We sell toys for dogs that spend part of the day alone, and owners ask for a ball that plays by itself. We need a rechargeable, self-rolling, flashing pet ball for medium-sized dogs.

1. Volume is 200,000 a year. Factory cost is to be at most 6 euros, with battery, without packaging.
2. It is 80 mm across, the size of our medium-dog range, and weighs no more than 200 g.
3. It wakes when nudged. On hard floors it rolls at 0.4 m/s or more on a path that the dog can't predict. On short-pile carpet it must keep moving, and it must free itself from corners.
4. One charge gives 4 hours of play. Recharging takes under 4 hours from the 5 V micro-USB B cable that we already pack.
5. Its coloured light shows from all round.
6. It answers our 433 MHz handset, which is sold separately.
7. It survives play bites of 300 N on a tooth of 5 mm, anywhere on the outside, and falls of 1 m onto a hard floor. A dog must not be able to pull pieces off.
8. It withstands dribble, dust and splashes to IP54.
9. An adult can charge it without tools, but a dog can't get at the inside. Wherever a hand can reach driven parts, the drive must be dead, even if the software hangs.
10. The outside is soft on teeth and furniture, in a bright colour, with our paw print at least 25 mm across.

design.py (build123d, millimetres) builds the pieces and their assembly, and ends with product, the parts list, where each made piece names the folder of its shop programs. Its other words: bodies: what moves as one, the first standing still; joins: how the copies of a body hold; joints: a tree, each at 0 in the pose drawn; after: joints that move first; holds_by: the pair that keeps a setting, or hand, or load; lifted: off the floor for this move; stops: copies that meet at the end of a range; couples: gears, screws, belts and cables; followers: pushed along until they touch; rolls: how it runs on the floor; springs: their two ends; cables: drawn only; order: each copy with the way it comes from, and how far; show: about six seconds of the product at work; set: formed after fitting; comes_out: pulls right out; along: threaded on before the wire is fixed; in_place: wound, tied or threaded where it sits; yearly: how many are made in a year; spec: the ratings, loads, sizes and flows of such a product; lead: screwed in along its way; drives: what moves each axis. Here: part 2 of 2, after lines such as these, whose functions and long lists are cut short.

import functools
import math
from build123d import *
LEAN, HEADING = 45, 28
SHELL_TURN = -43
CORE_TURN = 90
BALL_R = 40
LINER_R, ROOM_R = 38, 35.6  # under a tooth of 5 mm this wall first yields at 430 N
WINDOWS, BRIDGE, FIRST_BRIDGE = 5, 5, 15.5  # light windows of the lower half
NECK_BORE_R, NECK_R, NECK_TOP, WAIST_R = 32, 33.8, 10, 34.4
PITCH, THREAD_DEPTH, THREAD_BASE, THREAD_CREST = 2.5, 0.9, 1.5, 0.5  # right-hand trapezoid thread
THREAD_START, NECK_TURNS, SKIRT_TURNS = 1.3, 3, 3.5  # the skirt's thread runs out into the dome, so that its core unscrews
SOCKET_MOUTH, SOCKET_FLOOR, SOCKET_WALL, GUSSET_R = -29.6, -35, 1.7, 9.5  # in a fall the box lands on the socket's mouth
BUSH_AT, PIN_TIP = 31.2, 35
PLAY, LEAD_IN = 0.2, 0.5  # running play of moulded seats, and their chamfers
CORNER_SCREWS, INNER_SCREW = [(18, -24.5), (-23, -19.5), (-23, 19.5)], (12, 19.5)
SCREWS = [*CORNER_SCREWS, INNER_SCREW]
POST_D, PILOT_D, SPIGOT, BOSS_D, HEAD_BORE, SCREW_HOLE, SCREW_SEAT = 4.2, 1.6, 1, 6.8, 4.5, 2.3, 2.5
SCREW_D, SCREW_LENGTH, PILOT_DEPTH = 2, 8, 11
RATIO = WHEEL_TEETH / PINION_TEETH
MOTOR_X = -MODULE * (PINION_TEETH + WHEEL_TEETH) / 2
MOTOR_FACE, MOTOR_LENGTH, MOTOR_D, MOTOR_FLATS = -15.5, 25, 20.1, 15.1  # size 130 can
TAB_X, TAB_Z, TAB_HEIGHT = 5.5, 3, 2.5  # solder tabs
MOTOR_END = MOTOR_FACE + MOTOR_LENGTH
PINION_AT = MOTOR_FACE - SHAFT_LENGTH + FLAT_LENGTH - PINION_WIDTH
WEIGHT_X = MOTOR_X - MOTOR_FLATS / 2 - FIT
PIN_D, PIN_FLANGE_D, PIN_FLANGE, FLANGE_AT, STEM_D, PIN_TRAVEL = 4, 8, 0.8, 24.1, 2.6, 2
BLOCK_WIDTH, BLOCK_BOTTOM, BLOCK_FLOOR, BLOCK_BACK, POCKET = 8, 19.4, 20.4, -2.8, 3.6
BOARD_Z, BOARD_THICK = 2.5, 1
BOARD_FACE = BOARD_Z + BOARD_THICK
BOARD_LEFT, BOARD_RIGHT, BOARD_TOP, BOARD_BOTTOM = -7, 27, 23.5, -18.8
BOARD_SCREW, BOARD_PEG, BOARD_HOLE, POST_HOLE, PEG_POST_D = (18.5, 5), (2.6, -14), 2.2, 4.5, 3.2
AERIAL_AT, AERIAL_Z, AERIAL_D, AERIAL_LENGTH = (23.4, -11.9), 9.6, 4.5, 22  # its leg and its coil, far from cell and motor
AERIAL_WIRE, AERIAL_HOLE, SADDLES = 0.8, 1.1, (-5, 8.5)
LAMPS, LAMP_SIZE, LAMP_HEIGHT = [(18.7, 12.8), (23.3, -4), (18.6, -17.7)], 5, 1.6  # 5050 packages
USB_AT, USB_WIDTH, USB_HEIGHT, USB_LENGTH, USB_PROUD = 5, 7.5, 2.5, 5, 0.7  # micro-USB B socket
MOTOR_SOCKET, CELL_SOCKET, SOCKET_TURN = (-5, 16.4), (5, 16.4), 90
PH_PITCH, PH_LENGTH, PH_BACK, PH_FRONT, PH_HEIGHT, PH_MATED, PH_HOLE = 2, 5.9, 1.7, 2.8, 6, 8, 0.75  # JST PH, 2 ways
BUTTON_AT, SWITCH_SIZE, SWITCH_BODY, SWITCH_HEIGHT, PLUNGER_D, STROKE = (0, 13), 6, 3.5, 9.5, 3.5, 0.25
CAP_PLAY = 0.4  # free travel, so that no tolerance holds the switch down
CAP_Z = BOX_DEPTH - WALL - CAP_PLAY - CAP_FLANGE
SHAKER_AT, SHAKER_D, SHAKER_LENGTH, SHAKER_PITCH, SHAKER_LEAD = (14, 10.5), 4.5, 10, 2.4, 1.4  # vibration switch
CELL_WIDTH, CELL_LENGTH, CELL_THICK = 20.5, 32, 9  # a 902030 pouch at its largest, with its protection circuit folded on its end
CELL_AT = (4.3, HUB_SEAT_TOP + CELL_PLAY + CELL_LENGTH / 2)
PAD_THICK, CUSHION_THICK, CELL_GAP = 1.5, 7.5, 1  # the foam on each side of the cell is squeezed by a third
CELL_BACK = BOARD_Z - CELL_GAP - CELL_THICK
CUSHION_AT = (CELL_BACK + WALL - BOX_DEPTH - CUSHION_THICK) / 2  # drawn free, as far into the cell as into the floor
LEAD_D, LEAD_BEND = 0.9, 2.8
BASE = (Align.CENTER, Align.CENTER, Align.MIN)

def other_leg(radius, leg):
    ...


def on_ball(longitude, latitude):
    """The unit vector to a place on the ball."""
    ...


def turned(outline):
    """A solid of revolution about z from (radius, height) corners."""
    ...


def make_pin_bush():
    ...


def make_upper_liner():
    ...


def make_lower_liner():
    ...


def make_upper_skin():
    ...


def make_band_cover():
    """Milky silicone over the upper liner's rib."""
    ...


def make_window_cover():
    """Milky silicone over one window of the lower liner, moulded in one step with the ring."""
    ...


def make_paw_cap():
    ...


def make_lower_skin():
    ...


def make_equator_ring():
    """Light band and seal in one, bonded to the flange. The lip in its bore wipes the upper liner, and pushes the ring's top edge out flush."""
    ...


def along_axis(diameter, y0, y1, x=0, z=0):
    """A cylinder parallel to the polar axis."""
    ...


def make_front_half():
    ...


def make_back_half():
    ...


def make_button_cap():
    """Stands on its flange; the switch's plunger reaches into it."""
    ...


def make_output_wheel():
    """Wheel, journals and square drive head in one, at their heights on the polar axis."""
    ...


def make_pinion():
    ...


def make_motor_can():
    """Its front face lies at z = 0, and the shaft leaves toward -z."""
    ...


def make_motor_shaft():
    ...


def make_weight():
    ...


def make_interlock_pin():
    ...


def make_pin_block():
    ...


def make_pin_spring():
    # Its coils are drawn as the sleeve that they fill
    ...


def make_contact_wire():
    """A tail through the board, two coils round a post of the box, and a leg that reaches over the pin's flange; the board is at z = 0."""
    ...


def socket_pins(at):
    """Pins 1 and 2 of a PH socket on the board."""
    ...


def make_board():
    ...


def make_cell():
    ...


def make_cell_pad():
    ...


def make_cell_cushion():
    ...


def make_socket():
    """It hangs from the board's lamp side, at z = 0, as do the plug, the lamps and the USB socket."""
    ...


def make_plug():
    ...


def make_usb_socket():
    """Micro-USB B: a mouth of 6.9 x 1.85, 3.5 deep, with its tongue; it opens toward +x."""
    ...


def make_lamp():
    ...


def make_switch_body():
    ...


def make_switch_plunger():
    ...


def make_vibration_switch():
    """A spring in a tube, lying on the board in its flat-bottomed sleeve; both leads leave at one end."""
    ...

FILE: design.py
def make_aerial():
    """A coil of wire on one leg, which stands through the board at z = 0."""
    # Its turns are drawn as the sleeve that they fill
    height = AERIAL_Z - BOARD_Z
    with BuildPart() as aerial:
        with Locations((0, 0, -1)):
            Cylinder(AERIAL_WIRE / 2, height + 1 - (AERIAL_D - AERIAL_WIRE) / 2, align=BASE)
        add(along_axis(AERIAL_D, -LEAD_IN, AERIAL_LENGTH - LEAD_IN, z=height))
        add(along_axis(AERIAL_D - 2 * AERIAL_WIRE, -LEAD_IN, AERIAL_LENGTH, z=height), mode=Mode.SUBTRACT)
    return aerial.part


def make_screw():
    head, r = 1.9, SCREW_D / 2
    with BuildPart() as screw:
        add(turned([(0, -SCREW_LENGTH), (0.2, -SCREW_LENGTH), (r, 1.6 - SCREW_LENGTH), (r, 0), (head, 0), (head, 0.96), (1.3, 1.66), (0, 1.66)]))
        with Locations((0, 0, 1.66)):
            Box(2, 0.5, 1.8, mode=Mode.SUBTRACT)
            Box(0.5, 2, 1.8, mode=Mode.SUBTRACT)
    return screw.part


# ======== Assembly
POSE = Pos(0, 0, BALL_R) * Rot(0, 0, HEADING) * Rot(LEAN, 0, 0)
SHELL = POSE * Rot(0, 0, SHELL_TURN)
CORE = POSE * Rot(0, 0, CORE_TURN)
BOX = CORE * Rot(90, 0, 0)
MOTOR = CORE * Pos(MOTOR_X, 0, MOTOR_FACE)
PINION_TURN = -RATIO * (SHELL_TURN - CORE_TURN)

if __name__ == "__main__":
    screw, socket, plug, lamp = make_screw(), make_socket(), make_plug(), make_lamp()
    assembly = Compound(children=[
        BOX * make_front_half(),  # Front box half-1
        BOX * make_back_half(),  # Back box half-1
        *[BOX * Pos(*at, -SCREW_SEAT) * Rot(180, 0, 0) * screw for at in SCREWS],  # Screw
        BOX * Pos(*BOARD_SCREW, BOARD_Z) * Rot(180, 0, 0) * screw,  # Screw-5
        MOTOR * make_motor_can(),  # Motor can-1
        MOTOR * Rot(0, 0, PINION_TURN) * make_motor_shaft(),  # Motor shaft-1
        MOTOR * Pos(0, 0, PINION_AT - MOTOR_FACE) * Rot(0, 0, PINION_TURN) * make_pinion(),  # Pinion-1
        SHELL * make_output_wheel(),  # Output wheel-1
        BOX * Pos(WEIGHT_X, MOTOR_FACE + MOTOR_LENGTH / 2, 0) * Rot(0, -90, 0) * make_weight(),  # Weight-1
        BOX * Pos(0, 0, BOARD_Z) * make_board(),  # Board-1
        BOX * make_pin_block(),  # Pin block-1
        CORE * Pos(0, 0, BLOCK_FLOOR) * make_pin_spring(),  # Pin spring-1
        CORE * Pos(0, 0, FLANGE_AT) * make_interlock_pin(),  # Interlock pin-1
        BOX * Pos(*INNER_SCREW, BOARD_Z) * make_contact_wire(),  # Contact wire-1
        BOX * Pos(*BUTTON_AT, BOARD_FACE) * make_switch_body(),  # Button switch-1
        BOX * Pos(*BUTTON_AT, BOARD_FACE) * make_switch_plunger(),  # Switch plunger-1
        BOX * Pos(*BUTTON_AT, CAP_Z) * make_button_cap(),  # Button cap-1
        BOX * Pos(*SHAKER_AT, BOARD_FACE) * make_vibration_switch(),  # Vibration switch-1
        BOX * Pos(*AERIAL_AT, BOARD_Z) * make_aerial(),  # Aerial-1
        BOX * Pos(BOARD_RIGHT + USB_PROUD, USB_AT, BOARD_Z) * make_usb_socket(),  # USB socket-1
        *[BOX * Pos(*at, BOARD_Z) * lamp for at in LAMPS],  # RGB LED
        *[BOX * Pos(*at, BOARD_Z) * Rot(0, 0, SOCKET_TURN) * socket for at in (CELL_SOCKET, MOTOR_SOCKET)],  # Lead socket
        *[BOX * Pos(*at, BOARD_Z) * Rot(0, 0, SOCKET_TURN) * plug for at in (CELL_SOCKET, MOTOR_SOCKET)],  # Lead plug
        BOX * Pos(*CELL_AT, BOARD_Z - PAD_THICK) * make_cell_pad(),  # Cell pad-1
        BOX * Pos(*CELL_AT, CUSHION_AT) * make_cell_cushion(),  # Cell cushion-1
        BOX * Pos(*CELL_AT, CELL_BACK) * make_cell(),  # Cell-1
        SHELL * make_lower_liner(),  # Lower liner-1
        SHELL * make_lower_skin(),  # Lower skin-1
        SHELL * make_equator_ring(),  # Equator ring-1
        *[SHELL * Rot(0, 0, 360 / WINDOWS * k) * make_window_cover() for k in range(WINDOWS)],  # Window cover
        SHELL * Pos(0, 0, BUSH_AT) * make_pin_bush(),  # Pin bush-1
        SHELL * make_upper_liner(),  # Upper liner-1
        SHELL * make_band_cover(),  # Band cover-1
        SHELL * make_upper_skin(),  # Upper skin-1
        SHELL * make_paw_cap(),  # Paw cap-1
    ])


def point(frame, *at):
    return list((frame * Pos(*at)).position)


def way(frame, *direction):
    return list((frame * Pos(Vector(*direction).normalized())).position - frame.position)


def lead(colour, start, aside, plug_pin):
    """A lead that leaves its terminal, runs toward the back half, and turns over into its plug; that run lies aside from its neighbour's."""
    x, y = plug_pin
    top, across = BOARD_Z - PH_MATED, other_leg(2 * LEAD_BEND, aside)
    stations = [start, ((x - across, y + aside, top - 1.5), (0, 0, -1)), ((x - across / 2, y + aside / 2, top - 1.5 - LEAD_BEND), (across, -aside, 0)),
                ((x, y, top - 1.5), (0, 0, 1)), ((x, y, top), (0, 0, 1))]
    return {"d": LEAD_D, "finish": f"{colour} plastic", "through": [["core", point(BOX, *at), way(BOX, *heading)] for at, heading in stations]}


def bite(liner, latitude):
    """A tooth that presses square on the shell."""
    out = on_ball(0, latitude)
    return {"on": liner, "newtons": 300, "way": way(SHELL, *-out), "at": point(SHELL, *out * LINER_R)}


def run(degrees, seconds):
    """The shell turns on the box, and rolls without slipping on the circle where it meets the floor."""
    return {"move": {"roll drive": degrees, "roll": math.radians(degrees) * BALL_R * math.sin(math.radians(LEAN))}, "seconds": seconds}


CENTRE, POLE, BACK = point(POSE, 0, 0, 0), way(POSE, 0, 0, 1), way(BOX, 0, 0, -1)
FRONT, SOUTH = way(BOX, 0, 0, 1), way(POSE, 0, 0, -1)
UNSCREWED, DRAWN_OFF = 360 * NECK_TURNS, NECK_TOP - SOCKET_FLOOR
TAB = (MOTOR_X + TAB_X - LEAD_D / 2, MOTOR_END + TAB_HEIGHT - 0.5)
CELL_END = CELL_AT[1] + CELL_LENGTH / 2
MOTOR_NAME = "brushed DC motor FF-130, metal end cap with varistor, D shaft, 3.7 V, 9000 rpm, stall 1.1 A and 4 mN m"
SWITCH_NAME = "tactile push switch 6 x 6 x 9.5, 1.6 N, 12 V 50 mA"
ORANGE, LIT = "#f4620c rubber", "#2fe6e0 plastic"
WINDOW_COVERS = [f"Window cover-{k + 1}" for k in range(WINDOWS)]
SOLDERED = ["Pin block-1", "Contact wire-1", "Button switch-1", "Vibration switch-1", "Aerial-1", "USB socket-1", "RGB LED-1", "RGB LED-2", "RGB LED-3", "Lead socket-1", "Lead socket-2"]

product = {
    "name": "Self-rolling interactive pet ball, 80 mm",
    "yearly": 200000,
    "pieces": {
        "Upper liner": {"folder": "upper_liner", "material": "PC", "finish": LIT},
        "Lower liner": {"folder": "lower_liner", "material": "PC", "finish": LIT},
        "Upper skin": {"folder": "upper_skin", "material": "silicone", "finish": ORANGE},
        "Paw cap": {"folder": "paw_cap", "material": "silicone", "finish": ORANGE},
        "Lower skin": {"folder": "lower_skin", "material": "silicone", "finish": ORANGE},
        "Equator ring": {"folder": "equator_ring", "material": "silicone", "finish": LIT},
        "Band cover": {"folder": "band_cover", "material": "silicone", "finish": LIT},
        "Window cover": {"folder": "window_cover", "material": "silicone", "finish": LIT},
        # The lamps shine through the box onto the milky liners, which spread their light round the bands. Its ABS is the clear grade, MABS
        "Front box half": {"folder": "front_half", "material": "ABS", "finish": "clear"},
        "Back box half": {"folder": "back_half", "material": "ABS", "finish": "clear"},
        "Button cap": {"folder": "button_cap", "material": "ABS", "finish": "grey plastic"},
        "Output wheel": {"folder": "output_wheel", "material": "PA6", "finish": "#efe9d8 plastic"},
        "Pinion": {"folder": "pinion", "material": "acetal (POM)", "finish": "white plastic"},
        "Weight": {"folder": "weight", "material": "mild steel S235", "finish": "zinc steel"},
        "Interlock pin": {"folder": "interlock_pin", "material": "brass C260", "finish": "nickel", "set": True},
        "Pin bush": {"folder": "pin_bush", "material": "brass C260", "finish": "brass"},
        "Pin block": {"folder": "pin_block", "material": "zinc", "finish": "tin"},
        "Pin spring": {"folder": "pin_spring", "material": "spring steel", "finish": "nickel"},
        "Contact wire": {"folder": "contact_wire", "material": "spring steel", "finish": "tin"},
        "Board": {"folder": "board", "material": "FR4", "finish": "green plastic"},
        "Cell pad": {"folder": "cell_pad", "material": "foam", "finish": "white foam"},
        "Cell cushion": {"folder": "cell_cushion", "material": "foam", "finish": "white foam"},
        "Screw": {"bought": f"TAPPING {SCREW_D}x{SCREW_LENGTH}"},
        "Motor can": {"bought": MOTOR_NAME, "material": "steel", "finish": "zinc steel", "grams": 16},
        "Motor shaft": {"bought": MOTOR_NAME, "material": "steel", "finish": "steel", "grams": 0.85},
        "Cell": {"bought": "lithium-polymer cell 902030, 9 x 20.5 x 32 over all, 3.7 V 500 mAh 1.5 A, with protection circuit against overcharge, deep discharge and short", "finish": "aluminium", "grams": 10},
        "Button switch": {"bought": SWITCH_NAME, "finish": "black plastic", "grams": 0.25},
        "Switch plunger": {"bought": SWITCH_NAME, "finish": "black plastic", "grams": 0.1},
        "Vibration switch": {"bought": "spring vibration switch 4.5 x 10, 12 V 20 mA", "finish": "black plastic", "grams": 0.3},
        "Aerial": {"bought": "helical spring aerial 433 MHz, 4.5 x 22, wire 0.8", "finish": "copper", "grams": 0.7},
        "USB socket": {"bought": "micro-USB B socket, 5 V 1.8 A", "finish": "nickel", "grams": 0.3},
        "RGB LED": {"bought": "RGB LED SK6812, 5050, 3.7 V 0.13 W", "finish": "white plastic", "grams": 0.1},
        "Lead socket": {"bought": "JST PH socket B2B-PH-K, 2 ways, 2 A", "finish": "white plastic", "grams": 0.15},
        "Lead plug": {"bought": "JST PH plug PHR-2, 2 ways, 2 A", "finish": "#efe9d8 plastic", "grams": 0.15},
    },
    "bodies": {
        "core": ["Front box half-1"],
        "wheel": ["Output wheel-1"],
        "lower shell": ["Lower liner-1", "Lower skin-1", "Equator ring-1", *WINDOW_COVERS],
        "upper shell": ["Upper liner-1", "Upper skin-1", "Paw cap-1", "Band cover-1", "Pin bush-1"],
        "rotor": ["Motor shaft-1", "Pinion-1"],
        "pin": ["Interlock pin-1"],
        "button": ["Button cap-1"],
        "plunger": ["Switch plunger-1"],
    },
    "joins": [
        ["Upper skin-1", "Upper liner-1", "overmould"], ["Paw cap-1", "Upper liner-1", "overmould"], ["Lower skin-1", "Lower liner-1", "overmould"],
        ["Upper liner-1", "Pin bush-1", "overmould"], ["Equator ring-1", "Lower liner-1", "overmould"],
        ["Band cover-1", "Upper liner-1", "overmould"], *[[part, "Lower liner-1", "overmould"] for part in WINDOW_COVERS],
        ["Pinion-1", "Motor shaft-1", "press"],  # a push fit: the shaft's flat drives it and a rib of the box keeps it on
        *[[part, "Board-1", "solder"] for part in SOLDERED],
        ["Lead plug-1", "Lead socket-1", "press"], ["Lead plug-2", "Lead socket-2", "press"],  # plugged, and held by their own friction catches
        ["Cell pad-1", "Board-1", "glue"], ["Cell cushion-1", "Back box half-1", "glue"], ["Cell cushion-1", "Cell-1", "glue"],  # the foam is self-adhesive
        ["Weight-1", "Motor can-1", "glue"], ["Vibration switch-1", "Board-1", "glue"], ["Aerial-1", "Front box half-1", "glue"],  # against rattling; pockets and leads hold them too
    ],
    "joints": [
        {"name": "roll drive", "type": "hinge", "on": "core", "moves": "wheel", "at": CENTRE, "axis": POLE},
        # To charge the core, the ball is picked up and unscrewed, and the lower shell is drawn off the square head.
        {"name": "lift-out", "type": "slide", "on": "wheel", "moves": "lower shell", "at": point(SHELL, 0, 0, SOCKET_FLOOR), "axis": SOUTH,
         "range": [0, DRAWN_OFF], "comes_out": True, "lifted": True, "after": {"opening": UNSCREWED}},
        {"name": "motor", "type": "hinge", "on": "core", "moves": "rotor", "at": point(MOTOR, 0, 0, 0), "axis": POLE},
        {"name": "opening", "type": "screw", "on": "lower shell", "moves": "upper shell", "at": CENTRE, "axis": POLE, "pitch": PITCH,
         "range": [0, UNSCREWED], "comes_out": True, "lifted": True, "holds_by": ["Equator ring-1", "Upper liner-1"]},
        {"name": "interlock", "type": "slide", "on": "core", "moves": "pin", "at": point(CORE, 0, 0, FLANGE_AT), "axis": POLE, "range": [0, PIN_TRAVEL]},
        {"name": "button", "type": "slide", "on": "core", "moves": "button", "at": point(BOX, *BUTTON_AT, CAP_Z), "axis": BACK, "range": [-CAP_PLAY, STROKE],
         "after": {"opening": UNSCREWED, "lift-out": DRAWN_OFF}, "lifted": True},  # the cap floats in its free travel; beyond it, the switch pushes it back
        {"name": "switch", "type": "slide", "on": "core", "moves": "plunger", "at": point(BOX, *BUTTON_AT, BOARD_FACE), "axis": BACK, "range": [0, STROKE]},
    ],
    "couples": [{"follows": "motor", "drive": "roll drive", "ratio": -RATIO, "between": ["Pinion-1", "Output wheel-1"]}],
    "followers": [{"joint": "interlock", "between": ["Interlock pin-1", "Pin bush-1"], "toward": 1},
                  {"joint": "switch", "between": ["Switch plunger-1", "Button cap-1"], "toward": -1}],
    "stops": [
        {"joint": "lift-out", "at": 0, "between": ["Output wheel-1", "Lower liner-1"]},
        {"joint": "opening", "at": 0, "between": ["Upper liner-1", "Lower liner-1"]},
        {"joint": "interlock", "at": PIN_TRAVEL, "between": ["Interlock pin-1", "Contact wire-1"]},  # the wire gives until the box's wall backs it
        {"joint": "button", "at": -CAP_PLAY, "between": ["Button cap-1", "Front box half-1"]},
        {"joint": "button", "at": STROKE, "between": ["Button cap-1", "Switch plunger-1"]},  # the plunger bottoms in its switch
        {"joint": "switch", "at": STROKE, "between": ["Switch plunger-1", "Button switch-1"]},
    ],
    "springs": [{"copy": "Pin spring-1", "from": ["core", point(CORE, 0, 0, BLOCK_FLOOR)], "to": ["pin", point(CORE, 0, 0, FLANGE_AT)]}],
    "drives": [{"joint": "roll drive", "by": ["Motor can-1", "Motor shaft-1"], "rated": 0.0046, "peak": 0.0144, "speed": 13500}],
    "rolls": {"along": way(POSE, -1, 0, 0), "wheels": []},
    # Rails:  VBUS 5 V 0.3 A, from the USB socket to the charger U1 (250 mA);
    #         VBAT 3.7 V, 1.2 A peak, from the cell by its red and black leads to socket BT1 (2 A).
    # Charge: rolling takes 270 mA for 30% of each pulse, 25 s in 30; hopping 280 mA for 60%, 10 s in 15; two minutes of the one to one of
    #         the other are 83 mA. The lamps flash one colour at a time, 21 mA; controller and receiver take 8: 112 mA, or 4.4 hours.
    # Motor:  H-bridge Q2 to Q5 (4 A), socket J3 (2 A), blue and white leads, 1.1 A at stall. It has no brake or encoder.
    # Stop:   pin block, spring, pin and contact wire ground the gate of Q6, which cuts the bridge, while the shell is open.
    # Inputs: button SW1, vibration switch SW2, cell thermistor RT1 and 433 MHz receiver U4 with its aerial, by tracks to the controller U2,
    #         which has an output to stop the motor and one to stop the charger. Its firmware is not part of this design
    # Lamps:  three RGB LEDs in a chain from U2, their supply switched by Q1. No lead crosses a joint.
    "cables": [
        lead("red", ((-LEAD_D, CELL_END, -2.5), (0, 1, 0)), 2.2, socket_pins(CELL_SOCKET)[0]),
        lead("black", ((LEAD_D / 2, CELL_END, -4), (0, 1, 0)), -0.5, socket_pins(CELL_SOCKET)[1]),
        lead("blue", ((*TAB, TAB_Z), (0, 1, -1)), 1.6, socket_pins(MOTOR_SOCKET)[0]),
        lead("white", ((*TAB, -TAB_Z), (0, 1, -0.5)), -1.2, socket_pins(MOTOR_SOCKET)[1]),
    ],
    "order": [
        {"group": "plunger", "steps": [
            {"put": ["Pin block-1"]},
            {"put": ["Pin spring-1"], "from": POLE, "travel": 10},
            {"put": ["Interlock pin-1"], "from": POLE, "travel": 12},  # pressed home and staked
        ]},
        {"group": "board", "steps": [
            {"put": ["Board-1"]},
            {"put": ["Button switch-1", "Switch plunger-1"], "from": FRONT, "travel": 12},
            {"put": ["Vibration switch-1", "Aerial-1"], "from": FRONT, "travel": 12},
            {"put": ["RGB LED-1", "RGB LED-2", "RGB LED-3", "USB socket-1", "Lead socket-1", "Lead socket-2"], "from": BACK, "travel": 12},
            {"put": ["@plunger"], "from": BACK, "travel": 12},
            {"put": ["Contact wire-1"], "from": BACK, "travel": 12},
        ]},
        {"group": "cover", "steps": [
            {"put": ["Back box half-1"]},
            {"put": ["Cell cushion-1"], "from": FRONT, "travel": 20},
        ]},
        {"group": "gear train", "steps": [  # nothing joins wheel and motor: they are greased, held in mesh and laid in together
            {"put": ["Motor can-1", "Motor shaft-1"]},
            {"put": ["Pinion-1"], "from": SOUTH, "travel": 10},
            {"put": ["Output wheel-1"], "from": SOUTH, "travel": 10},
        ]},
        {"group": "core", "steps": [
            {"put": ["Front box half-1"]},
            {"put": ["Button cap-1"], "from": BACK, "travel": 20},
            {"put": ["@board"], "from": BACK, "travel": 25},
            {"put": ["Screw-5"], "from": BACK, "travel": 15},
            {"put": ["@gear train"], "from": BACK, "travel": 25},
            {"put": ["Weight-1"], "from": BACK, "travel": 25},
            {"put": ["Cell pad-1"], "from": BACK, "travel": 20},
            {"put": ["Cell-1"], "from": BACK, "travel": 20},  # it lies loose on the pad, until the bay has centred it and the cushion sticks to it
            {"put": ["Lead plug-1", "Lead plug-2"], "from": BACK, "travel": 15},  # the plugs come on the leads of cell and motor
            {"put": ["@cover"], "from": BACK, "travel": 20},
            {"put": ["Screw-1", "Screw-2", "Screw-3", "Screw-4"], "from": BACK, "travel": 25},
        ]},
        {"group": "upper shell", "steps": [
            {"put": ["Pin bush-1"]},
            {"put": ["Upper liner-1"], "from": POLE, "travel": 10},  # injected round the bush
            {"put": ["Band cover-1"], "in_place": "poured"},  # pressed and cured on the liner
            {"put": ["Upper skin-1"], "in_place": "poured"},  # pressed and cured on the liner
            {"put": ["Paw cap-1"], "in_place": "poured"},  # pressed and cured on the liner
        ]},
        {"put": ["Lower liner-1"]},
        {"put": ["Equator ring-1", *WINDOW_COVERS], "in_place": "poured"},  # pressed and cured on the liner
        {"put": ["Lower skin-1"], "in_place": "poured"},  # pressed and cured on the liner
        {"put": ["@core"], "from": POLE, "travel": 55},
        {"put": ["@upper shell"], "from": POLE, "travel": 45, "lead": PITCH, "at": CENTRE},
    ],
    "show": [{"light": True, "seconds": 0.5}, run(360, 1.6), run(270, 0.5), run(450, 0.6), run(-180, 2), run(0, 1)],
    "spec": {"size": [80, 80, 80], "grams": 183, "volts": 3.7, "ip": 54, "run_hours": 4,
             # estimated: a dog's bite in play, on the pole and on the plain wall of each half; each pole's share of the box in a fall of 1 m; a hand on the square head and on the button;
             # the clamp of a shell screwed shut with 3 N m, which ends on rim and flange and passes the box by
             "loads": [bite("Upper liner-1", 90), bite("Upper liner-1", 25), bite("Lower liner-1", -68),
                       {"on": "Interlock pin-1", "newtons": 220, "way": FRONT, "at": point(POSE, 0, 0, BUSH_AT + 1.5)},
                       {"on": "Output wheel-1", "newtons": 220, "way": FRONT, "at": point(POSE, 0, 0, SOCKET_MOUTH - 1.5)},
                       {"on": "Output wheel-1", "newtons": 100, "way": POLE, "at": point(POSE, 0, 0, SOCKET_FLOOR)},
                       {"joint": "button", "newtons": 40}, {"on": "Upper liner-1", "newtons": 290, "way": SOUTH}]},
}
